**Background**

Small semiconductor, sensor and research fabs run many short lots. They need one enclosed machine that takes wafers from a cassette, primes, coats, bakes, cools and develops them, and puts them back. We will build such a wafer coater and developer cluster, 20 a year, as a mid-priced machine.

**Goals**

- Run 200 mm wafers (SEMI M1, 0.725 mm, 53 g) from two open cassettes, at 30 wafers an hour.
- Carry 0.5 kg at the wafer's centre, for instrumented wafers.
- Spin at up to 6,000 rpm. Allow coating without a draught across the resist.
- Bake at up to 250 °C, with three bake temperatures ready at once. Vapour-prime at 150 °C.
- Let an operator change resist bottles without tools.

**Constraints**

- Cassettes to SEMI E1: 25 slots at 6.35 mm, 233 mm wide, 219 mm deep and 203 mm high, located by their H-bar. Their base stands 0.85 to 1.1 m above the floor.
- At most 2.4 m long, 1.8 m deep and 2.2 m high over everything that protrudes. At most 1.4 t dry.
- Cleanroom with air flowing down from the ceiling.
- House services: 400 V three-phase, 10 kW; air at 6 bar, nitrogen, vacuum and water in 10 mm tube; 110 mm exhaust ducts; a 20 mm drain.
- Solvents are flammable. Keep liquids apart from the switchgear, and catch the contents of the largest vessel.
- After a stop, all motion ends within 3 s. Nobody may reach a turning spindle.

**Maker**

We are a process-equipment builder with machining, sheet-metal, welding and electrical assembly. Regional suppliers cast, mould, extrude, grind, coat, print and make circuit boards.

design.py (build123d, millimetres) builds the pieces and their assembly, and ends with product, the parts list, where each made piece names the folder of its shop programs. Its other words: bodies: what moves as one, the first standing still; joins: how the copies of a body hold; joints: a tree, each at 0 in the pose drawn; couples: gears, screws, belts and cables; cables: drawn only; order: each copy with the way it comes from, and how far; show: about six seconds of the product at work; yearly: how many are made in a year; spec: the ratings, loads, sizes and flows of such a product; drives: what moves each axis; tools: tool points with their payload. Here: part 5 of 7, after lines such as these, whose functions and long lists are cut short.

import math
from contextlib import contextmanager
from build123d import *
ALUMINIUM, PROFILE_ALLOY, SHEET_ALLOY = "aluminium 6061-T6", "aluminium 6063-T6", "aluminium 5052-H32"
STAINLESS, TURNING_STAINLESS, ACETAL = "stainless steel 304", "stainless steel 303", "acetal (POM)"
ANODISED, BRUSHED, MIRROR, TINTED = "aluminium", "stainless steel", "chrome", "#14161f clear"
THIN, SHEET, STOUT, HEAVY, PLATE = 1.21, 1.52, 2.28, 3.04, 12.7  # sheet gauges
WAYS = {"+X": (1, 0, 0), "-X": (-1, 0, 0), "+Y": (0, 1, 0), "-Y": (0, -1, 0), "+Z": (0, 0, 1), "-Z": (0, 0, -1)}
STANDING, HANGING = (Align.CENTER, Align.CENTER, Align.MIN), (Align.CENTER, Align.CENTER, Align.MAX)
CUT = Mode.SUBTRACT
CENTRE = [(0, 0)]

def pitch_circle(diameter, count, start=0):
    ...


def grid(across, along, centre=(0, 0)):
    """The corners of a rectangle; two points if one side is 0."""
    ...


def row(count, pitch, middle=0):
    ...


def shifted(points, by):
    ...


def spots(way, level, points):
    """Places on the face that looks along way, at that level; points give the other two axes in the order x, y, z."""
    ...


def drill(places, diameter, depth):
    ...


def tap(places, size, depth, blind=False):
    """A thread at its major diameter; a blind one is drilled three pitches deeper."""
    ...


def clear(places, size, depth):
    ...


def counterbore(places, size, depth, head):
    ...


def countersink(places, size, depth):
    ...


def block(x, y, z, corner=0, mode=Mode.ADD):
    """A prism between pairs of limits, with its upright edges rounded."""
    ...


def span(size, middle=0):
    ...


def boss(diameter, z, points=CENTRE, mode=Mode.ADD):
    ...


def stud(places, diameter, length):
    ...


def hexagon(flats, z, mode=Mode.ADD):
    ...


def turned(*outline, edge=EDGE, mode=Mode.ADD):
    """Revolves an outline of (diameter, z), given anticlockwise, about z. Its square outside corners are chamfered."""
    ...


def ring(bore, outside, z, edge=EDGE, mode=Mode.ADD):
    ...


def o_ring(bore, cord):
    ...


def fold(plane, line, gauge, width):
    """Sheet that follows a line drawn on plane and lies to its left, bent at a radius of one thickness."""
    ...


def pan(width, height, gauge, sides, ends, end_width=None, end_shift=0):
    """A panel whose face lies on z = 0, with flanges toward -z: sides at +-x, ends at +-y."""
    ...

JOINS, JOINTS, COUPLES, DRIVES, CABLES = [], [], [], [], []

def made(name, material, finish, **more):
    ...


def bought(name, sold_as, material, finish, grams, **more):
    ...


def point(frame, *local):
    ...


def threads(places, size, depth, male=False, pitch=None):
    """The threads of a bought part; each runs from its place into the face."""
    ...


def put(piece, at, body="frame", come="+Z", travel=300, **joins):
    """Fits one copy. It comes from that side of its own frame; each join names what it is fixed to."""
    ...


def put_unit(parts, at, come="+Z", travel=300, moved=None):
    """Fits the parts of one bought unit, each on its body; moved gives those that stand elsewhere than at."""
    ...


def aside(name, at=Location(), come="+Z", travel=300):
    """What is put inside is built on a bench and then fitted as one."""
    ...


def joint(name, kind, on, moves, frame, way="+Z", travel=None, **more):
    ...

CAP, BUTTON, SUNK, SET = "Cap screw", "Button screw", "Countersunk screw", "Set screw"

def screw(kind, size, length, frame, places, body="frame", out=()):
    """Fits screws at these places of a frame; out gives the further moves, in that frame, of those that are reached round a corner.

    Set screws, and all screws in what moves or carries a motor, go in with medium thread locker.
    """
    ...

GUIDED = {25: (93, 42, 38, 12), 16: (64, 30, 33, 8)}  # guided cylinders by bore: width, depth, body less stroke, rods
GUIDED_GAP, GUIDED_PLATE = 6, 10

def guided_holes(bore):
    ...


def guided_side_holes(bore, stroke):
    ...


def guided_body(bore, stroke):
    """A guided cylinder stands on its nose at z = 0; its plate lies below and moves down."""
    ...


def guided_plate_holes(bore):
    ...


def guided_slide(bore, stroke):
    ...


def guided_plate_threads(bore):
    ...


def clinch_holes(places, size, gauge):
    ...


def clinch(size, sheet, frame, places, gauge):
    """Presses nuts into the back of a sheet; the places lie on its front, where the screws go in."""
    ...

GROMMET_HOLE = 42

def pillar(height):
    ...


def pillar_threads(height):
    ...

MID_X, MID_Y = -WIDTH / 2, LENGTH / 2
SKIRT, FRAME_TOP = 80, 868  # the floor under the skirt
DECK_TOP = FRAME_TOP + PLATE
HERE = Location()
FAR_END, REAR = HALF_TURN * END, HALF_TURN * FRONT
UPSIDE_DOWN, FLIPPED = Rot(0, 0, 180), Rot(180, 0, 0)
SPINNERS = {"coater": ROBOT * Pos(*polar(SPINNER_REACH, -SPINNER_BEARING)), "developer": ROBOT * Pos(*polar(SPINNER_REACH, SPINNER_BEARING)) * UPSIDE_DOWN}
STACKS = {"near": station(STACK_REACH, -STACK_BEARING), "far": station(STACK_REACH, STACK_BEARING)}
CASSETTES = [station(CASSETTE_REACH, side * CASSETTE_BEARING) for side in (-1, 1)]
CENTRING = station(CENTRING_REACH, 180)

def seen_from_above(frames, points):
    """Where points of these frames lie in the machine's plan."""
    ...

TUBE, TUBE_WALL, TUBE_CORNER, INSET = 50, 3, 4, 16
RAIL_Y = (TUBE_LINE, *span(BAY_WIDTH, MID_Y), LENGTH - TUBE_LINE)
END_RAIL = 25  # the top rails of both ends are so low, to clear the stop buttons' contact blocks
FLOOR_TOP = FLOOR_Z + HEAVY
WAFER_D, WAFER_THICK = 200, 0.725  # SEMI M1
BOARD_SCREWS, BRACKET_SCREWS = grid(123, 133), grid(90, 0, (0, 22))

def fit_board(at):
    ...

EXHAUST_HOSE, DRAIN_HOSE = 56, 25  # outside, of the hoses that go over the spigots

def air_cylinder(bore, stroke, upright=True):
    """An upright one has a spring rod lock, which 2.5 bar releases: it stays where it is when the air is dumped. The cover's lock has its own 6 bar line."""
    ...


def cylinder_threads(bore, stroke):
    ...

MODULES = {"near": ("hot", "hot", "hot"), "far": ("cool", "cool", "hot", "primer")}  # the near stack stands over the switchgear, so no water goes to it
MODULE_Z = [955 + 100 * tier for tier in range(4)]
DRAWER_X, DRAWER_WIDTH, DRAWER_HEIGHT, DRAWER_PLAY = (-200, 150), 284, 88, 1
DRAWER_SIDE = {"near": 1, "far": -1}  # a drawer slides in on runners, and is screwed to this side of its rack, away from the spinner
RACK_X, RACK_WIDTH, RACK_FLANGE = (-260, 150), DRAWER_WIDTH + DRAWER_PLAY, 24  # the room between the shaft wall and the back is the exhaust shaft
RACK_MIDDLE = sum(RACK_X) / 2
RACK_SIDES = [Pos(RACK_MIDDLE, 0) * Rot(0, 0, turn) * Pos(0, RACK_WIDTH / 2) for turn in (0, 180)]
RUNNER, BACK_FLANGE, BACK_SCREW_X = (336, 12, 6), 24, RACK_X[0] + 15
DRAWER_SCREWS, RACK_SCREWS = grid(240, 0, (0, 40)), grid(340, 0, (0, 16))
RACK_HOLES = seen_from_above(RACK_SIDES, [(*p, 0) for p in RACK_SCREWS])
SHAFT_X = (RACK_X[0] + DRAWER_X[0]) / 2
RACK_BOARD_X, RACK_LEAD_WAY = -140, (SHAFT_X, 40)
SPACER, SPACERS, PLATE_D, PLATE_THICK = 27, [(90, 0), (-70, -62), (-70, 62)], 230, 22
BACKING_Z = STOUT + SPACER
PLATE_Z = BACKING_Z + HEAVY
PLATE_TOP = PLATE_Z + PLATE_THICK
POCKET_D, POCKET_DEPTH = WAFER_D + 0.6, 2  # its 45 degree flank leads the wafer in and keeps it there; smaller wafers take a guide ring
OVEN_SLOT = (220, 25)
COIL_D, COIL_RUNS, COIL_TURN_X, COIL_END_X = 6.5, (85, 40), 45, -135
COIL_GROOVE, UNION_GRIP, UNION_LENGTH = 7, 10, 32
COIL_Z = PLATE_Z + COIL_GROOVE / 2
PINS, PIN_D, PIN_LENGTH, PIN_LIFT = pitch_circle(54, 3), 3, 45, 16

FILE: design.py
SLIDE_X, SLIDE_SCREWS, FORK_SCREWS, FORK_Z = -160, grid(0, 38, (-8, 0)), grid(0, 14, (20, 0)), STOUT + 4
PIN_HOLE = PIN_D + 2  # 1 a side, for 0.25 of growth at 250 C and the play of all the screws between plate and pins
CUTOUT_AT, EARTH_AT, WASHER = (60, 0), (20, -62), 0.5
HOOD_WAYS = [(y, COIL_Z) for run in COIL_RUNS for y in row(2, 2 * run)]  # the outer two draw off the fumes, the inner two cool the pin slide
SHIELD_X, SHIELD_WIDTH, SHIELD_TABS = (-197, -124), 116, 10
SHIELD_FEET, SLIDE_VENTS = grid(0, SHIELD_WIDTH - THIN, (SLIDE_X, 0)), grid(36, 80, (SLIDE_X, 0))
LID_LIFT, LID_THICK, LID_ROOM, LID_PORTS, LID_SPACERS = 30, 22, 5, grid(140, 0), pitch_circle(90, 3)
LID_STROKE, LID_MOUNT, LID_MOUNTS = LID_LIFT + 10, (20, 15), pitch_circle(90, 3, 60)  # the lid meets the plate well before the stroke ends
LID_SEAL, LID_SEAL_SEAT = (212, 3), (212.6, 220.6, 2.4)  # it lies in the plate's top; the chamber's vacuum draws the lid down and squeezes it 20%
PIN_SEAL, PIN_SEAL_SEAT = (3, 2.5), (7.2, 3.2)  # the primer's pins run in O-rings, squeezed 16%, which centre its plate before it is screwed down
PRIMER_NOSE = PLATE_TOP + LID_LIFT + LID_THICK + SPACER + LID_MOUNT[1] + 2 * HEAVY + GUIDED_PLATE + GUIDED_GAP
RACK_TOP = MODULE_Z[3] + PRIMER_NOSE + GUIDED[16][2] + LID_STROKE
BACK_SCREW_Z, FRONT_SCREWS = (DECK_TOP + 50, RACK_TOP - 50), grid(0, 200, (RACK_X[1] - 17, 0))
BACK_NUTS = [at for way in ("+Y", "-Y") for at in spots(way, WAYS[way][1] * RACK_WIDTH / 2, [(BACK_SCREW_X, z) for z in BACK_SCREW_Z])]
WATER_WAYS = [[(SHAFT_X + shift, y) for y in row(2, 248)] for shift in (10, -10)]  # each hose passes the deck in a hole of its own, apart from the mains leads
STACK_LEAK_AT, STACK_LEAK_WAY = (-150, 0), (-150, -45)  # on the deck, under the hoses' unions
PIN_SLIDE = "lead screw slide, stroke 16, with NEMA 11 stepper and home switch, 24 V 0.7 A"


@made("Rack side", STAINLESS, BRUSHED)
def make_rack_side():
    with BuildPart() as part:
        fold(Plane.YZ, [(RACK_FLANGE, RACK_TOP), (0, RACK_TOP), (0, DECK_TOP), (RACK_FLANGE, DECK_TOP)], STOUT, RACK_X[1] - RACK_X[0])
        clear(spots("-Y", 0, [(x, z + base) for x, z in DRAWER_SCREWS for base in MODULE_Z]), 4, STOUT)
        clear(spots("-Y", 0, [(x, z) for x in row(2, 2 * (RACK_MIDDLE - BACK_SCREW_X)) for z in BACK_SCREW_Z]), 4, STOUT)
        clear(spots("-Z", DECK_TOP, RACK_SCREWS), 5, STOUT)
        clinch_holes(spots("+Z", RACK_TOP, RACK_SCREWS), 4, STOUT)
    return part.part


@made("Runner", STAINLESS, BRUSHED)
def make_runner():
    with BuildPart() as part:
        Box(*RUNNER, align=HANGING)
    return part.part


@made("Rack back", STAINLESS, BRUSHED)
def make_rack_back():
    """Comes off, to undo a drawer's leads and hoses."""
    back, tips, half = RACK_X[0], RACK_X[0] + BACK_FLANGE, RACK_WIDTH / 2
    with BuildPart() as part:
        fold(Plane.XY.offset((DECK_TOP + RACK_TOP) / 2), [(tips, half), (back, half), (back, -half), (tips, -half)], STOUT, RACK_TOP - DECK_TOP)
        clinch_holes(BACK_NUTS, 4, STOUT)
    return part.part


def hood_ways(x, levels):
    """Ways for the leads, which are the exhaust's too, through a sheet that lies just ahead of x."""
    with BuildSketch(Plane.YZ.offset(x)) as ways:
        with Locations(*[(y, z + level) for y, z in HOOD_WAYS for level in levels]):
            SlotOverall(50, 26, rotation=90)
    extrude(ways.sketch, SHEET, mode=CUT)


def shaft_wall(tiers):
    """Shuts the shaft off from the robot's bay, so that it draws through the modules alone."""
    back = DRAWER_X[0] - 0.2 - SHEET
    block((back, back + SHEET), span(RACK_WIDTH), (DECK_TOP, RACK_TOP))
    hood_ways(back, MODULE_Z[:tiers])


@made("Near shaft wall", STAINLESS, BRUSHED)
def make_near_shaft_wall():
    with BuildPart() as part:
        shaft_wall(len(MODULES["near"]))
    return part.part


@made("Far shaft wall", STAINLESS, BRUSHED)
def make_far_shaft_wall():
    with BuildPart() as part:
        shaft_wall(len(MODULES["far"]))
    return part.part


def rack_board():
    return Pos(RACK_BOARD_X, 0, RACK_TOP + HEAVY) * Rot(0, 0, -90)


RACK_BOARD_NUTS = seen_from_above([rack_board()], [(*p, 0) for p in BRACKET_SCREWS])
DRAWER_NUTS = {4: [at for way, side in (("+Y", 1), ("-Y", -1)) for at in spots(way, side * DRAWER_WIDTH / 2, shifted(DRAWER_SCREWS, (RACK_MIDDLE, 0)))],
               3: spots("+Z", STOUT, shifted(SLIDE_SCREWS, (SLIDE_X, 0)))}


@made("Rack top", STAINLESS, BRUSHED)
def make_rack_top():
    top = lambda points: spots("+Z", HEAVY, points)
    with BuildPart() as part:
        block(RACK_X, span(RACK_WIDTH + 2 * RACK_FLANGE), (0, HEAVY), corner=4)
        clear(top(RACK_HOLES + FRONT_SCREWS), 4, HEAVY)
        clear(top(guided_holes(16)), 5, HEAVY)
        clinch_holes(top(RACK_BOARD_NUTS), 4, HEAVY)
        drill(top([RACK_LEAD_WAY]), GROMMET_HOLE, HEAVY)
    return part.part


@made("Drawer", STAINLESS, BRUSHED)
def make_drawer():
    half, length = DRAWER_WIDTH / 2, DRAWER_X[1] - DRAWER_X[0] - 4 * THIN - 0.6
    with BuildPart() as part:
        fold(Plane.YZ.offset(sum(DRAWER_X) / 2), [(-half, DRAWER_HEIGHT), (-half, 0), (half, 0), (half, DRAWER_HEIGHT)], STOUT, length)
        clear(spots("-Z", 0, SPACERS), 4, STOUT)
        drill(spots("-Z", 0, SLIDE_VENTS), 20, STOUT)
        for x, y in SHIELD_FEET:
            block(span(SHIELD_TABS + 0.6, x), span(2.4, y), (0, STOUT), mode=CUT)
        for size, places in DRAWER_NUTS.items():
            clinch_holes(places, size, STOUT)
    return part.part


def wafer_slot(level, gauge):
    with BuildSketch(Plane.YZ.offset(DRAWER_X[1])) as slot:
        with Locations((0, level + PLATE_TOP - 0.5 + OVEN_SLOT[1] / 2)):
            RectangleRounded(*OVEN_SLOT, 3)
    extrude(slot.sketch, -gauge, mode=CUT)


@made("Hood", STAINLESS, MIRROR)
def make_hood():
    (back, front), top = DRAWER_X, DRAWER_HEIGHT + THIN
    with BuildPart() as part:
        fold(Plane.XZ, [(front, 0), (front, top), (back, top), (back, 0)], THIN, DRAWER_WIDTH - 0.6)
        wafer_slot(0, THIN)
        hood_ways(back, [0])
    return part.part


@made("Primer front", STAINLESS, MIRROR)
def make_primer_front():
    """With the rack's sides and top it makes the primer's hood."""
    front = DRAWER_X[1]
    with BuildPart() as part:
        fold(Plane.XZ, [(front, MODULE_Z[3]), (front, RACK_TOP), (front - 28, RACK_TOP)], STOUT, DRAWER_WIDTH)
        wafer_slot(MODULE_Z[3], STOUT)
        clinch_holes(spots("+Z", RACK_TOP, FRONT_SCREWS), 4, STOUT)
    return part.part


@made("Heat shield", STAINLESS, MIRROR)
def make_heat_shield():
    """Walls the pin slide off from the plate. Room air comes in through the drawer's floor and leaves by the shaft."""
    (back, front), half, top = SHIELD_X, SHIELD_WIDTH / 2, DRAWER_HEIGHT - 0.5
    with BuildPart() as part:
        fold(Plane.XY.offset((STOUT + top) / 2), [(back, -half), (front, -half), (front, half), (back, half)], THIN, top - STOUT)
        for x, y in SHIELD_FEET:
            block(span(SHIELD_TABS, x), span(THIN, y), (0.2, STOUT))
        block((front - THIN, front), span(30), (STOUT, FORK_Z + HEAVY + PIN_LIFT + 2), mode=CUT)
    return part.part


def coil_line(end):
    """The winding line of the heater or the water, from one end to the other."""
    (outer, inner), x = COIL_RUNS, COIL_TURN_X
    small, middle = (outer - inner) / 2, (outer + inner) / 2
    return Wire([Edge.make_line((end, outer), (x, outer)), Edge.make_three_point_arc((x, outer), (x + small, middle), (x, inner)),
                 Edge.make_line((x, inner), (-x, inner)), Edge.make_three_point_arc((-x, inner), (-x - inner, 0), (-x, -inner)),
                 Edge.make_line((-x, -inner), (x, -inner)), Edge.make_three_point_arc((x, -inner), (x + small, -middle), (x, -outer)),
                 Edge.make_line((x, -outer), (end, -outer))])


def coil(bore=0):
    with BuildSketch(Plane((COIL_END_X, COIL_RUNS[0], 0), z_dir=(1, 0, 0))) as section:
        Circle(COIL_D / 2)
        if bore:
            Circle(bore / 2, mode=CUT)
    sweep(section.sketch, coil_line(COIL_END_X))


def coil_groove(mode):
    extrude(Face(coil_line(COIL_END_X).offset_2d(COIL_GROOVE / 2)), COIL_GROOVE, dir=(0, 0, 1), mode=mode)


def thermal_plate():
    under = lambda points: spots("-Z", 0, points)
    boss(PLATE_D, (0, PLATE_THICK))
    with Locations((0, 0, PLATE_THICK)):
        Cone(POCKET_D / 2, POCKET_D / 2 + POCKET_DEPTH, POCKET_DEPTH, align=HANGING, mode=CUT)
    coil_groove(CUT)
    drill(under(PINS), PIN_HOLE, PLATE_THICK)
    tap(under(SPACERS + CENTRE + [EARTH_AT]), 4, 10, blind=True)


@made("Thermal plate", ALUMINIUM, "dark grey anodised aluminium")
def make_thermal_plate():
    with BuildPart() as part:
        thermal_plate()
    return part.part


@made("Primer plate", ALUMINIUM, "dark grey anodised aluminium")
def make_primer_plate():
    inside, outside, depth = LID_SEAL_SEAT
    with BuildPart() as part:
        thermal_plate()
        drill(spots("-Z", 0, PINS), *PIN_SEAL_SEAT)
        ring(inside, outside, (PLATE_THICK - depth, PLATE_THICK), edge=0, mode=CUT)
    return part.part


@made("Backing disc", SHEET_ALLOY, "polished aluminium")  # bare: it hardly radiates, and it earths the heater's sheath
def make_backing_disc():
    top = lambda points: spots("+Z", HEAVY, points)
    with BuildPart() as part:
        boss(PLATE_D, (0, HEAVY))
        drill(top(PINS), PIN_HOLE, HEAVY)
        clear(top(SPACERS + CENTRE + [EARTH_AT]), 4, HEAVY)
        tap(top([CUTOUT_AT]), 4, HEAVY)
    return part.part


@bought("Spring washer", "DIN137 M4", "stainless spring steel 301", BRUSHED, 0.2)
def make_spring_washer():
    with BuildPart() as part:
        ring(4.3, 9, (0, WASHER), edge=0)
    return part.part


@bought("Earth tag", "toothed earthing ring terminal M4, nickel-plated", "brass", "nickel", 0.4)
def make_earth_tag():
    with BuildPart() as part:
        boss(9, (0, WASHER))
        block((-14, 0), span(4.5), (0, WASHER))
        boss(4.3, (0, WASHER), mode=CUT)
    return part.part


@bought("Plate heater", "formed tubular heater 6.5 with earth lead, 230 V 800 W", STAINLESS, "blackened steel", 150)
def make_plate_heater():
    with BuildPart() as part:
        coil()
    return part.part


@made("Water coil", STAINLESS, BRUSHED)
def make_water_coil():
    with BuildPart() as part:
        coil(COIL_D - 1.6)
    return part.part


@bought("Coil cement", "aluminium-filled potting resin for heaters, 5.8 W/m K, 315 C", "resin", "grey plastic", 18)
def make_coil_cement():
    """Beds the heater or the water tube all round. From plate to water it gives 29 W/K, so that a hot wafer a minute costs 3 K, which the circulator is set to allow for."""
    with BuildPart() as tube:
        coil()
    with BuildPart() as part:
        coil_groove(Mode.ADD)
        boss(PLATE_D - 2, (0, COIL_GROOVE), mode=Mode.INTERSECT)
        add(Pos(0, 0, COIL_GROOVE / 2) * tube.part, mode=CUT)
    return part.part


@bought("Water union", "compression union, 6.5 tube to 8 hose", "stainless steel 316", BRUSHED, 24)
def make_water_union():
    with BuildPart() as part:
        boss(10, (0, UNION_LENGTH))
        for z in ((0, 11), (14, 18), (21, UNION_LENGTH)):
            hexagon(14, z)
        boss(COIL_D, (0, UNION_GRIP), mode=CUT)
        boss(5, (0, UNION_LENGTH), mode=CUT)
    return part.part


@bought("Plate spacer", "steatite spacer 14 x 4.5 x 27", "ceramic", "#e8e4d8 paint", 10)
def make_plate_spacer():
    with BuildPart() as part:
        ring(4.5, 14, (0, SPACER), edge=0)
    return part.part


@bought("Plate probe", "screw-in temperature probe Pt1000, M4, 300 C", STAINLESS, BRUSHED, 3, threads=threads(spots("-Z", 0, CENTRE), 4, 11, male=True))
def make_plate_probe():
    with BuildPart() as part:
        hexagon(8, (-4.5, 0))
        boss(4, (0, 11))
    return part.part


CUTOUT_THREAD = threads(spots("-Z", 0, CENTRE), 4, 3, male=True)


def cut_out():
    hexagon(17, (-3, 0))
    boss(16, (-12, -3))
    block(span(4.8), span(32), (-12, -11.2))  # its two tabs
    boss(4, (0, 3))


@bought("Plate cut-out", "ceramic thermal cut-out 280 C, 230 V 10 A, M4 stud", "ceramic", "#e8e4d8 paint", 9, threads=CUTOUT_THREAD)
def make_plate_cut_out():
    with BuildPart() as part:
        cut_out()
    return part.part


@bought("Primer cut-out", "ceramic thermal cut-out 180 C, 230 V 10 A, M4 stud", "ceramic", "#e8e4d8 paint", 9, threads=CUTOUT_THREAD)
def make_primer_cut_out():
    with BuildPart() as part:
        cut_out()
    return part.part


@bought("Pin slide", PIN_SLIDE, "aluminium", "black paint", 190)
def make_pin_slide():
    head = 20 + PIN_LIFT
    with BuildPart() as part:
        block((-22, 8), span(48), (0, 3), corner=2)
        block((-22, -14), span(28), (3, head))
        block((-22, 8), span(28), (head, head + 6))
        block((-21, 7), span(28), (head + 6, head + 40), corner=3)
        boss(6, (3, head), [(-3, 0)])
        clear(spots("+Z", 3, SLIDE_SCREWS), 3, 3)
    return part.part


@bought("Pin carriage", PIN_SLIDE, "aluminium", ANODISED, 30, threads=threads(spots("+Z", 4, FORK_SCREWS), 3, 3.7))
def make_pin_carriage():
    with BuildPart() as part:
        block((-13.9, 11), span(26), (3, 20))
        block((8.5, 28), span(26), (0.3, 4))
        boss(6.1, (3, 20), [(-3, 0)], CUT)
        tap(spots("+Z", 4, FORK_SCREWS), 3, 4)
    return part.part


@made("Pin fork", STAINLESS, BRUSHED)
def make_pin_fork():
    with BuildPart() as part:
        with BuildSketch() as plan:
            Circle(35)
            with Locations((SLIDE_X + 12, 0)):
                Rectangle(-SLIDE_X - 12, 26, align=(Align.MIN, Align.CENTER))
            fillet(plan.vertices().filter_by(lambda v: abs(v.Y) > 1), 2)
            Circle(12, mode=CUT)
        extrude(amount=HEAVY)
        drill(spots("+Z", HEAVY, PINS), PIN_D + 0.1, HEAVY)
        clear(spots("+Z", HEAVY, shifted(FORK_SCREWS, (SLIDE_X, 0))), 3, HEAVY)
    return part.part


@bought("Lift pin", "alumina pin 3 x 45, round tip", "ceramic", "#ece8dc paint", 1.2)
def make_lift_pin():
    with BuildPart() as part:
        turned((0, 0), (PIN_D, 0), (PIN_D, PIN_LENGTH - 1), (1, PIN_LENGTH), (0, PIN_LENGTH), edge=0)
    return part.part


@made("Primer lid", ALUMINIUM, ANODISED)
def make_primer_lid():
    """Only its two ports pass through its roof."""
    with BuildPart() as part:
        boss(PLATE_D, (0, LID_THICK))
        boss(WAFER_D + 8, (0, LID_ROOM), mode=CUT)
        tap(spots("+Z", LID_THICK, LID_SPACERS), 4, 11, blind=True)
        tap(spots("+Z", LID_THICK, LID_PORTS), 5, LID_THICK - LID_ROOM)
    return part.part


@made("Lid carrier", STAINLESS, MIRROR)
def make_lid_carrier():
    """One is screwed to the cylinder's plate. The other hangs from it on three rubber mounts, and carries the lid on ceramic spacers, which keep its heat away."""
    with BuildPart() as part:
        boss(110, (0, HEAVY))
        clear(spots("+Z", HEAVY, LID_SPACERS), 4, HEAVY)
        clear(spots("+Z", HEAVY, guided_plate_holes(16) + LID_MOUNTS), 5, HEAVY)
    return part.part


LID_MOUNT_THREADS = spots("-Z", 0, CENTRE) + spots("+Z", LID_MOUNT[1], CENTRE)


@bought("Lid mount", "rubber-metal mount 20 x 15, M5, both ends female, 80 N/mm", "rubber FKM", "black rubber", 12, threads=threads(LID_MOUNT_THREADS, 5, 6))
def make_lid_mount():
    """Under the cylinder's 90 N, three let the lid tilt by 2 degrees, until it lies on its seal all round."""
    with BuildPart() as part:
        turned((0, 0), (LID_MOUNT[0], 0), LID_MOUNT, (0, LID_MOUNT[1]))
        tap(LID_MOUNT_THREADS, 5, 6)
    return part.part


@bought("Vapour fitting", "stainless compression fitting M5 with PTFE seal, for 4 mm PTFE tube, 230 C", "stainless steel 316", BRUSHED, 9,
        threads=threads(spots("+Z", 0, CENTRE), 5, 5, male=True))
def make_vapour_fitting():
    with BuildPart() as part:
        boss(5, (-5, 0))
        hexagon(10, (0, 5))
        boss(8, (5, 8))
        hexagon(11, (8, 18))
        boss(4, (6, 18), mode=CUT)
        boss(2.5, (-5, 6), mode=CUT)
    return part.part


@bought("Lid seal", "ORING 212x3", "rubber FKM", "black rubber", 9)
def make_lid_seal():
    with BuildPart() as part:
        o_ring(*LID_SEAL)
    return part.part


@bought("Pin seal", "ORING 3x2.5", "rubber FKM", "black rubber", 0.15)
def make_pin_seal():
    with BuildPart() as part:
        o_ring(*PIN_SEAL)
    return part.part

@bought("Lid cylinder", air_cylinder(16, LID_STROKE), "aluminium", ANODISED, 330, threads=cylinder_threads(16, LID_STROKE))
def make_lid_cylinder():
    with BuildPart() as part:
        guided_body(16, LID_STROKE)
    return part.part


@bought("Lid piston", air_cylinder(16, LID_STROKE), "steel", "bright steel", 180, threads=guided_plate_threads(16))
def make_lid_piston():
    with BuildPart() as part:
        guided_slide(16, LID_STROKE)
    return part.part


def build_module(kind, at, pins, side):
    drawer, slide = put("Drawer", at), at * Pos(SLIDE_X, 0, STOUT)
    clinch(4, drawer, at, [nut for nut in DRAWER_NUTS[4] if nut.position.Y * side > 0], STOUT)
    clinch(3, drawer, at, DRAWER_NUTS[3], STOUT)
    drive = put_unit({"Pin slide": "frame", "Pin carriage": pins}, slide)
    screw(CAP, 3, 8, slide, spots("+Z", 3, SLIDE_SCREWS))
    fork = put("Pin fork", at * Pos(0, 0, FORK_Z), pins)
    screw(BUTTON, 3, 6, at * Pos(SLIDE_X, 0), spots("+Z", FORK_Z + HEAVY, FORK_SCREWS), pins)
    for x, y in PINS:
        put("Lift pin", at * Pos(x, y, FORK_Z), pins, glue=fork)  # ceramic cement
    for x, y in SPACERS:
        put("Plate spacer", at * Pos(x, y, STOUT))
    with aside(f"{pins} plate"):
        plate = put("Primer plate" if kind == "primer" else "Thermal plate", at * Pos(0, 0, PLATE_Z))
        for x, y in PINS if kind == "primer" else ():
            put("Pin seal", at * Pos(x, y, PLATE_Z + PIN_SEAL_SEAT[1] / 2), come="-Z", travel=20, press=plate)
        tube = put("Water coil" if kind == "cool" else "Plate heater", at * Pos(0, 0, COIL_Z), come="-Z")
        put("Coil cement", at * Pos(0, 0, PLATE_Z), come="poured", glue=[plate, tube])
        for end in spots("-X", COIL_END_X + UNION_GRIP, grid(2 * COIL_RUNS[0], 0, (0, COIL_Z))) if kind == "cool" else ():
            put("Water union", at * end, travel=20, crimp=tube)
        put("Backing disc", at * Pos(0, 0, BACKING_Z), come="-Z")
        put("Plate probe", at * Pos(0, 0, BACKING_Z), come="-Z")
        if kind != "cool":
            put("Primer cut-out" if kind == "primer" else "Plate cut-out", at * Pos(*CUTOUT_AT, BACKING_Z), come="-Z")
            put("Earth tag", at * Pos(*EARTH_AT, BACKING_Z - WASHER), come="-Z")
            put("Spring washer", at * Pos(*EARTH_AT, BACKING_Z - 2 * WASHER), come="-Z")
            screw(BUTTON, 4, 12, at, spots("-Z", BACKING_Z - 2 * WASHER, [EARTH_AT]))
    for x, y in SPACERS:  # they keep the stack tight when it is hot
        put("Spring washer", at * Pos(x, y, -WASHER), come="-Z", travel=20)
    screw(CAP, 4, 40, at, spots("-Z", -WASHER, SPACERS))
    if kind != "cool":
        put("Heat shield", at, rests=drawer)
    if kind == "primer":
        put("Lid seal", at * Pos(0, 0, PLATE_TOP - LID_SEAL_SEAT[2] + LID_SEAL[1] / 2), travel=20, press=plate)
    else:
        put("Hood", at, rests=drawer)
    joint(pins, "slide", "frame", pins, slide, travel=(0, PIN_LIFT))
    DRIVES.append({"joint": pins, "by": drive, "rated": 30, "peak": 45, "speed": 10})


def fit_primer_lid(at):
    nose, lid = at * Pos(0, 0, PRIMER_NOSE), at * Pos(0, 0, PLATE_TOP + LID_LIFT)
    carrier = lid * Pos(0, 0, LID_THICK + SPACER)
    upper = carrier * Pos(0, 0, HEAVY + LID_MOUNT[1])
    with aside("primer lid", come="-Z"):
        cylinder = put_unit({"Lid cylinder": "frame", "Lid piston": "primer lid"}, nose)
        put("Lid carrier", upper, "primer lid", "-Z")
        screw(BUTTON, 5, 12, upper, spots("-Z", 0, guided_plate_holes(16)), "primer lid")
        with aside("hanging lid", come="-Z"):
            put("Lid carrier", carrier, "primer lid")
            for x, y in LID_MOUNTS:
                put("Lid mount", carrier * Pos(x, y, HEAVY), "primer lid")
            screw(BUTTON, 5, 8, carrier, spots("-Z", 0, LID_MOUNTS), "primer lid")
            for x, y in LID_SPACERS:
                put("Plate spacer", lid * Pos(x, y, LID_THICK), "primer lid", "-Z")
            put("Primer lid", lid, "primer lid", "-Z")
            for x, y in LID_SPACERS:
                put("Spring washer", carrier * Pos(x, y, HEAVY), "primer lid")
            screw(CAP, 4, 40, carrier, spots("+Z", HEAVY + WASHER, LID_SPACERS), "primer lid")
            for x, y in LID_PORTS:
                put("Vapour fitting", lid * Pos(x, y, LID_THICK), "primer lid")
        screw(BUTTON, 5, 8, upper, spots("+Z", HEAVY, LID_MOUNTS), "primer lid")
    screw(BUTTON, 5, 12, nose, spots("+Z", GUIDED[16][2] + LID_STROKE + HEAVY, guided_holes(16)))
    joint("primer lid", "slide", "frame", "primer lid", nose, travel=(-LID_LIFT, 0))
    DRIVES.append({"joint": "primer lid", "by": cylinder, "rated": 90, "peak": 120, "speed": 60, "brake": True})


def module_frame(name, tier):
    return STACKS[name] * Pos(0, DRAWER_SIDE[name] * DRAWER_PLAY / 2, MODULE_Z[tier])


def build_stack(name, at):
    if "cool" in MODULES[name]:
        put("Leak sensor", at * Pos(*STACK_LEAK_AT, DECK_TOP), travel=1200, rests="Deck-1")
    with aside(f"{name} rack", travel=1200):
        sides = []
        for side, way in zip(RACK_SIDES, (1, -1)):
            with aside(f"{name} rack side {len(sides) + 1}", at * side, "+Y"):
                sides.append(put("Rack side", at * side, come="+Y"))
                for z in MODULE_Z[:len(MODULES[name])]:
                    put("Runner", at * Pos(sum(DRAWER_X) / 2, way * (RACK_WIDTH - RUNNER[1]) / 2, z), come="-Y" if way > 0 else "+Y", weld=sides[-1])
                clinch(4, sides[-1], at * side, spots("+Z", RACK_TOP, RACK_SCREWS), STOUT)
        put(f"{name.title()} shaft wall", at, come="-X", weld=sides)
        with aside(f"{name} rack back", at, "-X"):
            clinch(4, put("Rack back", at), at, BACK_NUTS, STOUT)
        screw(BUTTON, 4, 8, at, [nut * Pos(0, 0, STOUT) for nut in BACK_NUTS])
        for tier, kind in enumerate(MODULES[name]):
            with aside(f"{name} module {tier + 1}", at, "+X", 450):
                build_module(kind, module_frame(name, tier), f"{name} pins {tier + 1}", DRAWER_SIDE[name])
            screw(BUTTON, 4, 8, at * Pos(0, 0, MODULE_Z[tier]) * RACK_SIDES[DRAWER_SIDE[name] < 0], spots("+Y", STOUT, DRAWER_SCREWS))
    for side in RACK_SIDES:
        screw(CAP, 5, 12, at * side, spots("+Z", DECK_TOP + STOUT, RACK_SCREWS), out=[(0, 16, 0), (0, 0, 1200)])
    with aside(f"{name} rack top", travel=700):
        top = put("Rack top", at * Pos(0, 0, RACK_TOP))
        clinch(4, top, at, spots("+Z", RACK_TOP + HEAVY, RACK_BOARD_NUTS), HEAVY)
        put("Grommet", at * Pos(*RACK_LEAD_WAY, RACK_TOP + HEAVY), travel=30, snap=top)
        fit_board(at * rack_board())
        if "primer" in MODULES[name]:
            fit_primer_lid(at * Pos(0, 0, MODULE_Z[3]))
            with aside("primer front", come="-Z"):
                clinch(4, put("Primer front", at), at, spots("+Z", RACK_TOP, FRONT_SCREWS), STOUT)
            screw(BUTTON, 4, 8, at, spots("+Z", RACK_TOP + HEAVY, FRONT_SCREWS))
    screw(BUTTON, 4, 8, at, spots("+Z", RACK_TOP + HEAVY, RACK_HOLES))


# ======================================================================================================================
# Cassette stations and the centring station
# ======================================================================================================================

LOW_PILLAR, HIGH_PILLAR = 100, 200
STAGE_X, STAGE_WIDTH, STAGE_PILLARS, STAGE_SENSOR = (-120, 111), 266, [(-85, 0), (85, -70), (85, 70)], (0, 0)
STAGE_TOP = DECK_TOP + LOW_PILLAR + PLATE
CASSETTE_X, CASSETTE_WIDTH, CASSETTE_HEIGHT, CASSETTE_FOOT = (-114, 105), 233, 203, 5  # SEMI E1, 200 mm, standing on its H-bar end
H_BAR, BAR_STOP, BAR_STOP_SCREWS = 10, (14, 70), grid(0, 50)
BAR_STOPS = grid(H_BAR + 0.3 + BAR_STOP[0], 0)
SLOTS, SLOT_PITCH, FIRST_SLOT = 25, 6.35, 25.4
GUIDE_WIDTH, GUIDE_HEIGHT, GUIDE_END = 16, 12, 5
GUIDE_FRAMES = [Pos(sum(CASSETTE_X) / 2, 0) * Rot(0, 0, turn) * Pos(0, CASSETTE_WIDTH / 2 + 0.3) for turn in (0, 180)]
GUIDE_SCREWS = grid(130, 0, (0, GUIDE_WIDTH / 2))
LOADED_SLOTS = [(3, 12, 13), (19, 20)]
CENTRING_TOP = DECK_TOP + HIGH_PILLAR + PLATE
CENTRING_PILLARS, CENTRING_PLATE, CENTRING_PINS = [(-35, -90), (-35, 90), (40, 0)], (124, 520), pitch_circle(54, 3, 60)
JAW_STROKE, JAW_CLOSED, JAW_WIDTH, JAW_Z, JAW_VEE = 30, 29, 124, (2, 44), 30
# Both cylinders run at 3 bar against their stroke adjusters. The left vee stops as the wafer's datum; the right one stops short of the wafer,
# and only its spring plunger, pressed in by 1.5, pushes the wafer home, with 5.5 N. Smaller wafers take longer jaws.
JAW_SHORT, PLUNGER_LENGTH, PLUNGER_OUT, PLUNGER_TRAVEL = 0.5, 30, 7, 4
JAW_APEX = WAFER_D / 2 / math.cos(math.radians(JAW_VEE)) + JAW_CLOSED
JAW_BACK, PLUNGER_Z = 166, round(PIN_LENGTH - PLATE + WAFER_THICK / 2, 1)
(PLUNGER_AT,) = spots("-Y", JAW_BACK - 2 - PLUNGER_LENGTH, [(0, PLUNGER_Z)])
JAW_CYLINDER = Location(Plane((0, JAW_BACK + GUIDED_PLATE + GUIDED_GAP, GUIDED[16][1] / 2), x_dir=(0, 0, 1), z_dir=(0, 1, 0)))
JAW_MOUNTS = [JAW_CYLINDER * at for at in spots("-X", -GUIDED[16][1] / 2 - PLATE, guided_side_holes(16, JAW_STROKE))]
JAW_SCREWS = [JAW_CYLINDER * at for at in spots("-Z", -GUIDED_GAP - GUIDED_PLATE - 14, guided_plate_holes(16)[::3])]
JAW_DRIVE = air_cylinder(16, JAW_STROKE, upright=False) + ", and a stroke adjuster"
JAW_SIDES = {"left jaw": HERE, "right jaw": UPSIDE_DOWN}


@bought("Low pillar", "hexagon pillar M8 x 100, male and female", "aluminium", ANODISED, 85, threads=pillar_threads(LOW_PILLAR))
def make_low_pillar():
    with BuildPart() as part:
        pillar(LOW_PILLAR)
    return part.part


@bought("High pillar", "hexagon pillar M8 x 200, male and female", "aluminium", ANODISED, 170, threads=pillar_threads(HIGH_PILLAR))
def make_high_pillar():
    with BuildPart() as part:
        pillar(HIGH_PILLAR)
    return part.part


@made("Cassette stage", ALUMINIUM, ANODISED)
def make_cassette_stage():
    top = lambda points: spots("+Z", 0, points)
    with BuildPart() as part:
        block(STAGE_X, span(STAGE_WIDTH), (-PLATE, 0), corner=4)
        countersink(top(STAGE_PILLARS), 8, PLATE)
        tap(top(seen_from_above(GUIDE_FRAMES, [(*p, 0) for p in GUIDE_SCREWS])), 4, PLATE)
        tap(top([p for at in BAR_STOPS for p in shifted(BAR_STOP_SCREWS, at)]), 4, PLATE)
        tap(top([STAGE_SENSOR]), 8, PLATE)
    return part.part


@made("Cassette guide", ACETAL, "white plastic")
def make_cassette_guide():
    length = CASSETTE_X[1] - CASSETTE_X[0] + 2
    with BuildPart() as part:
        block(span(length + 2 * GUIDE_END), (-CASSETTE_FOOT, GUIDE_WIDTH), (0, GUIDE_HEIGHT), corner=2)
        block(span(length), (-3 * CASSETTE_FOOT, 0), (0, GUIDE_HEIGHT), corner=3.5, mode=CUT)
        counterbore(spots("+Z", GUIDE_HEIGHT, GUIDE_SCREWS), 4, GUIDE_HEIGHT, 4.5)
    return part.part


@made("Bar stop", ACETAL, "white plastic")
def make_bar_stop():
    """A pair takes the cassette's H-bar, which is its datum."""
    with BuildPart() as part:
        block(span(BAR_STOP[0]), span(BAR_STOP[1]), (0, GUIDE_HEIGHT), corner=2)
        counterbore(spots("+Z", GUIDE_HEIGHT, BAR_STOP_SCREWS), 4, GUIDE_HEIGHT, 4.5)
    return part.part


@bought("Cassette sensor", "capacitive sensor M8, 24 V, NO", STAINLESS, BRUSHED, 15, threads=threads(spots("+Z", -0.5, CENTRE), 8, 28, male=True))
def make_cassette_sensor():
    with BuildPart() as part:
        boss(8, (-34, -0.5))
        hexagon(13, (-PLATE - 4, -PLATE))
    return part.part


def slot_z(slot):
    return FIRST_SLOT + (slot - 1) * SLOT_PITCH


@bought("Cassette", "wafer cassette 200 mm, 25 slots", "PP", "#26262b plastic", 520, prop=True)
def make_cassette():
    inside = WAFER_D / 2 + 2
    with BuildPart() as part:
        block(CASSETTE_X, span(CASSETTE_WIDTH), (0, CASSETTE_HEIGHT), corner=4)
        with BuildSketch(Plane.YZ.offset(CASSETTE_X[0])):
            with Locations((0, (CASSETTE_HEIGHT + 2) / 2)):
                Rectangle(2 * inside, CASSETTE_HEIGHT - 8)
            with Locations(*[(y, slot_z(slot + 1) - 0.6) for y in row(2, 2 * inside) for slot in range(SLOTS)]):
                Rectangle(20, 1.2, mode=CUT)
            with Locations(*grid(2 * inside + 30, 0, (0, CASSETTE_HEIGHT / 2))):
                Rectangle(20, CASSETTE_HEIGHT - 2 * GUIDE_HEIGHT)
        extrude(amount=CASSETTE_X[1] - CASSETTE_X[0], mode=CUT)
        for x in ((CASSETTE_X[0], -H_BAR / 2), (H_BAR / 2, CASSETTE_X[1])):
            block(x, span(2 * inside - 30), (0, CASSETTE_FOOT), mode=CUT)
    return part.part


@made("Centring table", ALUMINIUM, ANODISED)
def make_centring_table():
    with BuildPart() as part:
        block(span(CENTRING_PLATE[0]), span(CENTRING_PLATE[1]), (-PLATE, 0), corner=12)
        countersink(spots("+Z", 0, CENTRING_PILLARS), 8, PLATE)
        drill(spots("+Z", 0, CENTRING_PINS), PIN_D + 0.1, PLATE)
        clear([side * at for side in JAW_SIDES.values() for at in JAW_MOUNTS], 5, PLATE)
    return part.part


@made("Centring jaw", ACETAL, "white plastic")
def make_centring_jaw():
    half = JAW_WIDTH / 2
    tip = JAW_APEX - half * math.tan(math.radians(JAW_VEE))
    with BuildPart() as part:
        with BuildSketch(Plane.XY.offset(JAW_Z[0])) as plan:
            Polygon((half, tip), (half, JAW_BACK), (-half, JAW_BACK), (-half, tip), (0, JAW_APEX), align=None)
            fillet(plan.vertices().filter_by(lambda v: abs(v.X) < 1), 10)
            fillet(plan.vertices().filter_by(lambda v: abs(v.X) > half - 1), 3)
        extrude(amount=JAW_Z[1] - JAW_Z[0])
        counterbore([at * Pos(0, 0, 16) for at in JAW_SCREWS], 5, 30, 16)
        tap(spots("+Y", JAW_BACK, [(0, PLUNGER_Z)]), 8, PLUNGER_LENGTH)
    return part.part


PLUNGER = "spring plunger M8 x 30 with thread lock and plastic pin, stroke 4, 4 to 8 N"


@bought("Plunger body", PLUNGER, STAINLESS, BRUSHED, 8, threads=threads(spots("-Z", -PLUNGER_LENGTH, CENTRE), 8, PLUNGER_LENGTH, male=True))
def make_plunger_body():
    floor = -6 - PLUNGER_TRAVEL
    with BuildPart() as part:
        turned((0, -PLUNGER_LENGTH), (8, -PLUNGER_LENGTH), (8, 0), (4.1, 0), (4.1, -2), (6.1, -2), (6.1, floor), (0, floor), edge=0)
        hexagon(4, (-PLUNGER_LENGTH, 4 - PLUNGER_LENGTH), CUT)
    return part.part


@bought("Plunger pin", PLUNGER, ACETAL, "white plastic", 0.3)
def make_plunger_pin():
    with BuildPart() as part:
        turned((0, -6), (6, -6), (6, -2), (4, -2), (4, PLUNGER_OUT), (0, PLUNGER_OUT), edge=0.3)
    return part.part


@bought("Jaw cylinder", JAW_DRIVE, "aluminium", ANODISED, 290, threads=cylinder_threads(16, JAW_STROKE))
def make_jaw_cylinder():
    with BuildPart() as part:
        guided_body(16, JAW_STROKE)
    return part.part


@bought("Jaw piston", JAW_DRIVE, "steel", "bright steel", 180, threads=guided_plate_threads(16))
def make_jaw_piston():
    with BuildPart() as part:
        guided_slide(16, JAW_STROKE)
    return part.part


def build_cassette_station(at):
    top = at * Pos(0, 0, STAGE_TOP)
    for x, y in STAGE_PILLARS:
        put("Low pillar", at * Pos(x, y, DECK_TOP))
    with aside(f"stage {CASSETTES.index(at) + 1}"):
        stage = put("Cassette stage", top)
        put("Cassette sensor", top * Pos(*STAGE_SENSOR), come="-Z")
        for side in GUIDE_FRAMES:
            put("Cassette guide", top * side)
            screw(CAP, 4, 16, top * side, spots("+Z", GUIDE_HEIGHT - 4.5, GUIDE_SCREWS))
        for x, y in BAR_STOPS:
            put("Bar stop", top * Pos(x, y))
            screw(CAP, 4, 16, top * Pos(x, y), spots("+Z", GUIDE_HEIGHT - 4.5, BAR_STOP_SCREWS))
    screw(SUNK, 8, 25, top, spots("+Z", 0, STAGE_PILLARS))
    return stage


def load_cassette(at, stage, slots):
    with aside(f"cassette on {stage}"):
        cassette = put("Cassette", at * Pos(0, 0, STAGE_TOP), rests=stage)
        for slot in slots:
            put("Wafer", at * Pos(0, 0, STAGE_TOP + slot_z(slot)), come="+X", rests=cassette)


def build_centring_station():
    top = CENTRING * Pos(0, 0, CENTRING_TOP)
    for x, y in CENTRING_PILLARS:
        put("High pillar", CENTRING * Pos(x, y, DECK_TOP))
    with aside("centring station"):
        table = put("Centring table", top)
        for x, y in CENTRING_PINS:
            put("Lift pin", top * Pos(x, y, -PLATE), glue=table)
        for name, side in JAW_SIDES.items():
            with aside(name):
                cylinder = put_unit({"Jaw cylinder": "frame", "Jaw piston": name}, top * side * JAW_CYLINDER)
                put("Centring jaw", top * side, name, "-Y")
                screw(CAP, 5, 20, top * side, JAW_SCREWS, name)
                if name == "right jaw":
                    put_unit({"Plunger body": name, "Plunger pin": "jaw plunger"}, top * side * PLUNGER_AT, "+Z", 40)
            screw(CAP, 5, 20, top * side, JAW_MOUNTS)
            joint(name, "slide", "frame", name, top * side * JAW_CYLINDER, "-Z", (0, JAW_STROKE))
            DRIVES.append({"joint": name, "by": cylinder, "rated": 60, "peak": 120, "speed": 100})
    joint("jaw plunger", "slide", "right jaw", "jaw plunger", top * JAW_SIDES["right jaw"] * PLUNGER_AT, travel=(-PLUNGER_TRAVEL, 0), holds_by="load")
    screw(SUNK, 8, 25, top, spots("+Z", 0, CENTRING_PILLARS))


# ======================================================================================================================
# Under the deck: the fluid bays under both spinners, the electrical panel and the services. All
# ======================================================================================================================

UPRIGHT_PANEL, UPRIGHT_RIM, UPRIGHT_TOP = 440, 36, 750
UPRIGHT_FOOT_SCREWS = [(u, -24) for u in row(3, 170)]
FLUID_PANEL = Location(Plane((10, 205, 0), x_dir=(1, 0, 0), z_dir=(0, -1, 0)))  # x runs across, y up and z outward
ELECTRICS = Location(Plane((-740, 330, 0), x_dir=(0, -1, 0), z_dir=(-1, 0, 0)))
# Two bulkheads, from the floor to the deck, shut the electrics off from the liquids; the stop panel and one rear panel are that compartment's doors.
# No liquid line enters it, and the cabinet's exhaust keeps the fluid bays at a lower pressure.
BULKHEAD_X, BULKHEAD_Y, BULKHEAD_ROOF, CROSS_BULKHEAD_X = -700, (18, 670), 180, -1203.5
HEADER_X, HEADER_LAP, PANEL_GASKET = BULKHEAD_X + STOUT + 0.2, 30, (20, 710)
BULKHEAD_SCREWS = [(BULKHEAD_X + 24, y) for y in row(3, 225, 345)]
CROSS_BULKHEAD_SCREWS, CROSS_BULKHEAD_TOP = [[(x, BULKHEAD_Y[1] + step) for x in row(3, 200, -960)] for step in (25, 18)]  # to the floor, and to the deck
ROOF_SCREWS = grid(300, 0, (0, -22))  # into the electrical panel's top rim
LOW_DUCT_Z = FLOOR_TOP + 28
FLOOR_SCREWS = BULKHEAD_SCREWS + CROSS_BULKHEAD_SCREWS + seen_from_above([ELECTRICS] + [at * FLUID_PANEL for at in SPINNERS.values()], [(u, 0, w) for u, w in UPRIGHT_FOOT_SCREWS])
EARTH_BAR, EARTH_BAR_AT, EARTH_WAYS, EARTH_BAR_SCREWS = (190, 14, 10), (-100, 722), row(12, 12), grid(170, 0)
DRIP_TRAY, DRIP_TRAY_AT, DRIP_TOP = (480, 480, 85), (25, -50), FLOOR_TOP + STOUT  # it holds about 9 l or more round what stands in it
TRAY_CORNER = 5
TANKS, BOTTLES, LEAK_SENSOR_AT = [(145, -172), (145, 52)], [(-120, -238), (-20, -238)], (-20, 50)
TANK_HEIGHT, CANISTER_HEIGHT, BOTTLE_HEIGHT, BUBBLER_HEIGHT, FLOAT_AT = 280, 270, 225, 250, (55, 0)
AIR_VALVES, CHEMICAL_VALVES, FILTERS, PUMPS = (-120, 680), (95, 680), [(-180, 515), (-90, 515)], [(-180, 322), (-90, 322)]
VALVE_BLOCK, FILTER_SIZE, PUMP_SIZE, EAR = (150, 70, 60), (70, 120), (60, 200, 90), 3
VALVE_SCREWS, FILTER_SCREWS, PUMP_SCREWS = grid(166, 0), grid(44, 0, (0, 74)), grid(0, 216)
CIRCULATOR, CIRCULATORS, BUBBLER_AT = (230, 250, 400), [(-840, 1565), (-840, 1835)], (-110, -10)  # the bubbler stands in the developer's tray
COMPUTER, COMPUTER_AT = (200, 430, 380), (-300, MID_Y)
FACILITY, FACILITY_HEIGHT = REAR * Pos(MID_Y, 0, -INSET), (100, 848)
EXHAUSTS, EXHAUST_STUB = {"bowls": (0, 650), "plates": (0, 430), "cabinet": (0, 210)}, 110  # exhaust stubs 110
STUB_INSIDE, BRANCH_Z, BRANCH_ANGLE, BRANCH_LENGTH, DAMPER_END = 30, -60, 45, 95, 150
BRANCHES = {side: Pos(0, 0, BRANCH_Z) * Rot(0, -side * (180 - BRANCH_ANGLE), 0) for side in (-1, 1)}  # toward the near end, and toward the far end
(PRESSURE_TAP,), SWITCH_HEIGHT = spots("+Y", EXHAUST_STUB / 2 + 10, [(0, -48)]), 42
SPIGOT_FLANGE, SPIGOT_LENGTH, SPIGOT_SCREWS = (58, 90, 3), 38, grid(0, 72)
UNIONS = {name: (-160 - 50 * k, 220) for k, name in enumerate(("air", "nitrogen", "vacuum", "water"))}  # facility tubes 10
MAIN_SWITCH, SUPPLY_BUSH, HOUSE_DRAIN = (250, 700), (250, 220), (-290, 400)
DUMP_VALVE, DUMP_VALVE_AT, DUMP_VALVE_SCREWS = (56, 90, 64), (-160, 340), grid(0, 70)
DUCT_Z, DUCT_FRONT, DUCT_REAR, DUCT_WATER, LANE = 772, -470, -905, -975, 7
CABLE_TRAY, CABLE_TRAY_WIRE, CABLE_TRAY_SCREWS = (110, 420), 5, grid(60, 240)
CABLE_TRAYS = [Pos(DUCT_FRONT - 25, y) for y in row(3, 675, MID_Y)] + [Pos(DUCT_REAR - 37, y) for y in (MID_Y, 1632)]
CROSS_BULKHEAD_FACE, HOSE_GROMMET, LOOM_GROMMET = BULKHEAD_Y[1] + 0.3, EXHAUST_HOSE + 7, (86, 24)
TRANSIT_LANES, TRANSIT_TIERS, TRANSIT = 10, 5, (88, 52)
HOSE_WAY, LOOM_WAY, TRANSIT_WAY = [Location(Plane((x, CROSS_BULKHEAD_FACE, z), x_dir=(1, 0, 0), z_dir=(0, -1, 0)))  # the near stack's exhaust, the robot's cables, all others
                                   for x, z in ((point(STACKS["near"], SHAFT_X, 0, 0)[0], EXHAUSTS["plates"][1]), (DUCT_REAR - 3.5 * LANE, LOW_DUCT_Z),
                                                (DUCT_REAR - (TRANSIT_LANES - 1) * LANE / 2, DUCT_Z + (TRANSIT_TIERS - 1) * LANE / 2))]


def upright_panel():
    height = UPRIGHT_TOP - FLOOR_TOP
    with BuildPart() as sheet:
        pan(UPRIGHT_PANEL, height, HEAVY, UPRIGHT_RIM, UPRIGHT_RIM)
    return Pos(0, FLOOR_TOP + height / 2) * sheet.part


@made("Fluid panel", STAINLESS, BRUSHED)
def make_fluid_panel():
    holes = [p for units, screws in (([AIR_VALVES, CHEMICAL_VALVES], VALVE_SCREWS), (FILTERS, FILTER_SCREWS), (PUMPS, PUMP_SCREWS)) for at in units for p in shifted(screws, at)]
    with BuildPart() as part:
        add(upright_panel())
        clear(spots("-Y", FLOOR_TOP, UPRIGHT_FOOT_SCREWS), 6, HEAVY)
        clinch_holes(spots("+Z", 0, holes), 4, HEAVY)
    return part.part


@made("Drip tray", STAINLESS, BRUSHED)
def make_drip_tray():
    with BuildPart() as part:
        pan(*DRIP_TRAY[:2], STOUT, DRIP_TRAY[2], DRIP_TRAY[2])
    return part.part


@made("Tray corner", STAINLESS, BRUSHED)
def make_tray_corner():
    """Fills a drip tray's corner from floor to rim, and is TIG welded tight all round."""
    with BuildPart() as part:
        Box(TRAY_CORNER, TRAY_CORNER, DRIP_TRAY[2], align=STANDING)
    return part.part


@made("Bulkhead", STAINLESS, BRUSHED)
def make_bulkhead():
    """Stands behind the electrical panel, and reaches over it as a drip roof."""
    section = Plane.XZ.offset(-sum(BULKHEAD_Y) / 2)
    line = [(BULKHEAD_X - BULKHEAD_ROOF, UPRIGHT_TOP), (BULKHEAD_X, UPRIGHT_TOP), (BULKHEAD_X, FLOOR_TOP), (BULKHEAD_X + UPRIGHT_RIM, FLOOR_TOP)]
    with BuildPart() as part:
        fold(section, line, STOUT, BULKHEAD_Y[1] - BULKHEAD_Y[0])
        block((BULKHEAD_X - BULKHEAD_ROOF, BULKHEAD_X - 14), (0, 32), (UPRIGHT_TOP, UPRIGHT_TOP + STOUT), mode=CUT)  # clears the stop panel's latch
        clear(spots("-Z", FLOOR_TOP, BULKHEAD_SCREWS), 6, STOUT)
        clear(spots("-Z", UPRIGHT_TOP, seen_from_above([ELECTRICS], [(u, 0, w) for u, w in ROOF_SCREWS])), 4, STOUT)
    return part.part


@made("Bulkhead header", STAINLESS, BRUSHED)
def make_bulkhead_header():
    """Welded between two rails of the frame, it reaches from the deck down over the bulkhead, on the side of the liquids."""
    across = (HEADER_X, HEADER_X + STOUT)
    with BuildPart() as part:
        block(across, BULKHEAD_Y, (UPRIGHT_TOP - HEADER_LAP, FRAME_TOP))
        for y, height in zip(RAIL_Y, (END_RAIL, TUBE)):
            block(across, span(TUBE, y), (FRAME_TOP - height, FRAME_TOP), mode=CUT)
    return part.part


@bought("Panel gasket", "self-adhesive foam strip 20 x 22, 710 long", "foam", "black rubber", 25)
def make_panel_gasket():  # drawn as the bulkhead's edge squeezes it
    with BuildPart() as part:
        block(span(PANEL_GASKET[0]), span(PANEL_GASKET[1]), (-BULKHEAD_Y[0], -SHEET))
    return part.part


@made("Cross bulkhead", STAINLESS, BRUSHED)
def make_cross_bulkhead():
    face, right = CROSS_BULKHEAD_FACE, HEADER_X + STOUT
    line = [(face + 30, FRAME_TOP), (face, FRAME_TOP), (face, FLOOR_TOP), (face + UPRIGHT_RIM, FLOOR_TOP)]
    with BuildPart() as part:
        fold(Plane.YZ.offset((CROSS_BULKHEAD_X + right) / 2), line, STOUT, right - CROSS_BULKHEAD_X)
        with BuildSketch(Plane(TRANSIT_WAY)):
            RectangleRounded(*TRANSIT, 8)
        extrude(amount=-STOUT, mode=CUT)
        drill([HOSE_WAY], HOSE_GROMMET, STOUT)
        with BuildSketch(Plane(LOOM_WAY)):
            SlotOverall(*LOOM_GROMMET)
        extrude(amount=-STOUT, mode=CUT)
        clear(spots("-Z", FLOOR_TOP, CROSS_BULKHEAD_SCREWS), 6, STOUT)
        clinch_holes(spots("+Z", FRAME_TOP, CROSS_BULKHEAD_TOP), 4, STOUT)
    return part.part


@bought("Hose grommet", "split entry for a hole of 63 and a hose of 56, with gel seal, IP54, sheet to 2.5", "rubber EPDM", "black rubber", 20)
def make_hose_grommet():  # drawn without the gel that closes round the hose
    hole, bore, groove = HOSE_GROMMET, HOSE_GROMMET - 6, -STOUT - 0.06
    with BuildPart() as part:
        turned((bore, groove - 2), (hole - 1, groove - 2), (hole + 1.5, groove), (hole, groove), (hole, 0), (hole + 6, 0), (hole + 5, 2), (bore, 2), edge=0)
    return part.part


@bought("Loom grommet", "oval split cable entry for a slot of 86 x 24, with gel seal, IP54, sheet to 2.5", "rubber EPDM", "black rubber", 20)
def make_loom_grommet():  # drawn without the gel that closes round the cables
    (length, width), groove = LOOM_GROMMET, -STOUT - 0.06
    with BuildPart() as part:
        for beyond, low, high, mode in ((6, 0, 2, Mode.ADD), (0, groove, 0, Mode.ADD), (1.5, groove - 1.5, groove, Mode.ADD), (-6, groove - 1.5, 2, CUT)):
            with BuildSketch(Plane.XY.offset(low)):
                SlotOverall(length + beyond, width + beyond)
            extrude(amount=high - low, mode=mode)
    return part.part


@bought("Cable transit", "split cable entry for a cut-out of 88 x 52, with gel seal, IP54, sheet to 2.5", "rubber EPDM", "black rubber", 60)
def make_cable_transit():  # drawn without the gel that closes round the cables
    (length, width), groove = TRANSIT, -STOUT - 0.06
    with BuildPart() as part:
        for beyond, low, high, mode in ((6, 0, 4, Mode.ADD), (0, groove, 0, Mode.ADD), (1.5, groove - 1.5, groove, Mode.ADD), (-6, groove - 1.5, 4, CUT)):
            block(span(length + beyond), span(width + beyond), (low, high), corner=8 + beyond / 2, mode=mode)
    return part.part


def deck_entry(hole):
    """Drawn without the gel that closes round the cables."""
    bore, groove = hole - 6, -PLATE - 0.06
    turned((bore, groove - 2), (hole - 1, groove - 2), (hole + 1.5, groove), (hole, groove), (hole, 0), (hole + 4, 0), (hole + 3, 2), (bore, 2), edge=0)


@bought("Rack entry", "round split cable entry for a hole of 46, with gel seal, IP54, grip 12.7", "rubber EPDM", "black rubber", 20)
def make_rack_entry():
    with BuildPart() as part:
        deck_entry(46)
    return part.part


@bought("Door lead entry", "round split cable entry for a hole of 30, with gel seal, IP54, grip 12.7", "rubber EPDM", "black rubber", 10)
def make_door_lead_entry():
    with BuildPart() as part:
        deck_entry(30)
    return part.part


@bought("Cable tray", "wire cable tray 110 x 420 with two hangers", STAINLESS, BRUSHED, 400)
def make_cable_tray():
    """Cables and tubes are tied to its rungs, and drop between them."""
    (width, length), wire, floor = CABLE_TRAY, CABLE_TRAY_WIRE, DUCT_Z - 12
    with BuildPart() as part:
        stud(spots("+Y", -length / 2, grid(width, 0, (0, floor))), wire, length)
        stud(spots("+X", -width / 2 - wire, [(y, floor + 3) for y in row(5, 98)]), wire - 1, width + 2 * wire)
        for _, y in CABLE_TRAY_SCREWS[:2]:
            boss(wire - 1, (floor, FRAME_TOP - 3), grid(width, 0, (0, y)))
            block(span(width + 10), span(20, y), (FRAME_TOP - 3, FRAME_TOP), corner=3)
        clear(spots("+Z", FRAME_TOP, CABLE_TRAY_SCREWS), 5, 3)
    return part.part


def vessel(diameter, height, neck):
    turned((0, 0), (diameter - 10, 0), (diameter, 5), (diameter, 0.72 * height), (0.8 * diameter, 0.82 * height), (neck, 0.88 * height), (neck, height - 18),
           (neck + 8, height - 18), (neck + 8, height), (0, height), edge=0)


@bought("Solvent tank", "pressure tank 8 l, 4 bar, with dip tube and relief valve", STAINLESS, BRUSHED, 4000)
def make_solvent_tank():
    with BuildPart() as part:
        vessel(220, TANK_HEIGHT, 100)
    return part.part


@bought("Canister", "solvent waste canister 5 l with vented cap and float switch, 24 V", "HDPE", "#e6e6dc plastic", 440)
def make_canister():
    with BuildPart() as part:
        block(span(190), span(150), (0, CANISTER_HEIGHT - 40), corner=25)
        fillet(part.edges().group_by(Axis.Z)[-1], 20)
        boss(60, (CANISTER_HEIGHT - 40, CANISTER_HEIGHT))
        boss(26, (CANISTER_HEIGHT - 40, CANISTER_HEIGHT - 15), [FLOAT_AT])  # at 4 l the switch stops the next wafer
    return part.part


@bought("Resist bottle", "amber bottle 1 l with dip tube cap", "glass", "#4a2408 paint", 520)
def make_resist_bottle():
    with BuildPart() as part:
        vessel(92, BOTTLE_HEIGHT, 36)
    return part.part


@bought("Bubbler", "primer bubbler 2 l", STAINLESS, BRUSHED, 2200)
def make_bubbler():
    with BuildPart() as part:
        vessel(120, BUBBLER_HEIGHT, 60)
    return part.part


@bought("Leak sensor", "optical leak sensor, 24 V", "PP", "blue plastic", 60)
def make_leak_sensor():
    with BuildPart() as part:
        turned((0, 0), (40, 0), (40, 12), (28, 20), (0, 20))
    return part.part


def valve_block(stations):
    width, height, depth = VALVE_BLOCK
    block(span(width + 30), span(height), (0, EAR), corner=4)
    block(span(width), span(height), (EAR, depth - 25), corner=2)
    for x in row(stations, width / stations):
        block(span(width / stations - 2, x), span(height - 8), (depth - 25, depth))
    clear(spots("+Z", EAR, VALVE_SCREWS), 4, EAR)


@bought("Air valves", "valve terminal on RS-485, 8 solenoid valves 24 V 1 W, with regulators, pressure switches and an I/O module", "aluminium", "#3f5f9a plastic", 1100)
def make_air_valves():
    with BuildPart() as part:
        valve_block(8)
    return part.part


@bought("Chemical valves", "manifold of 7 dispense and suck-back valves, 24 V 2 W", "PTFE", "white plastic", 1200)
def make_chemical_valves():
    with BuildPart() as part:
        valve_block(7)
    return part.part


@bought("Capsule filter", "capsule filter 0.1 um with bracket", "PP", "white plastic", 260)
def make_capsule_filter():
    diameter, height = FILTER_SIZE
    with BuildPart() as part:
        block(span(60), (-20, 84), (0, EAR), corner=4)
        block(span(30), span(20), (EAR, 12))
        stud(spots("+Y", -height / 2, [(0, diameter / 2 + 6)]), diameter, height)
        clear(spots("+Z", EAR, FILTER_SCREWS), 4, EAR)
    return part.part


@bought("Resist pump", "photoresist dispense pump 10 ml, with stepper, 24 V 30 W", "PTFE", "#c9ccd0 paint", 2900)
def make_resist_pump():
    width, height, depth = PUMP_SIZE
    with BuildPart() as part:
        block(span(width), span(height + 32), (0, EAR), corner=4)
        block(span(width), span(height), (EAR, depth - 25), corner=3)
        stud(spots("+Z", depth - 25, [(0, 60)]), 52, 25)
        clear(spots("+Z", EAR, PUMP_SCREWS), 4, EAR)
    return part.part


def louvred_box(size):
    block(span(size[0]), span(size[1]), (0, size[2]), corner=8)
    for z in row(8, 18, size[2] / 3):
        block((-size[0] / 2, 3 - size[0] / 2), span(size[1] - 70), span(8, z), mode=CUT)


@bought("Circulator", "thermoelectric circulator 15 to 30 C, 230 V 450 W", "steel", "#d8d8d2 paint", 21000)
def make_circulator():
    with BuildPart() as part:
        louvred_box(CIRCULATOR)
    return part.part


@bought("Computer", "industrial computer with RS-485 ports, 230 V 250 W", "steel", "#cfcbbb paint", 13000)
def make_computer():
    with BuildPart() as part:
        louvred_box(COMPUTER)
    return part.part


# The three rails of the electrical panel: height, and the units on each from left to right
DIN_RAIL, DIN_LENGTH, DIN_SCREWS, DIN_BARB = (35, 7.5), 420, row(2, 380), 0.6  # EN 60715
DIN_RAILS = {650: ["Main breaker"] + 2 * ["Breaker"] + ["Load breaker"] + 2 * ["Contactor"] + ["Terminal row"],
             470: ["Control supply", "Drive supply"] + 5 * ["Heater relay"] + ["Brake chopper"],
             280: 3 * ["Robot drive"] + ["Safety relay", "Standstill monitor"] + 2 * ["Contactor"] + ["Motion terminals"]}
DIN_UNITS = {"Main breaker": (72, 85, 70), "Load breaker": (54, 85, 70), "Breaker": (18, 85, 70), "Contactor": (45, 78, 88), "Terminal row": (130, 64, 48),
             "Safety relay": (22.5, 100, 112), "Control supply": (65, 124, 125), "Drive supply": (110, 124, 125), "Heater relay": (22.5, 100, 100), "Robot drive": (50, 150, 120),
             "Brake chopper": (80, 124, 125), "Standstill monitor": (22.5, 100, 112), "Motion terminals": (60, 64, 48)}
DIN_NUTS, DIN_PLACES = {4: [(u, y) for u in DIN_SCREWS for y in DIN_RAILS], 6: shifted(EARTH_BAR_SCREWS, EARTH_BAR_AT)}, {}
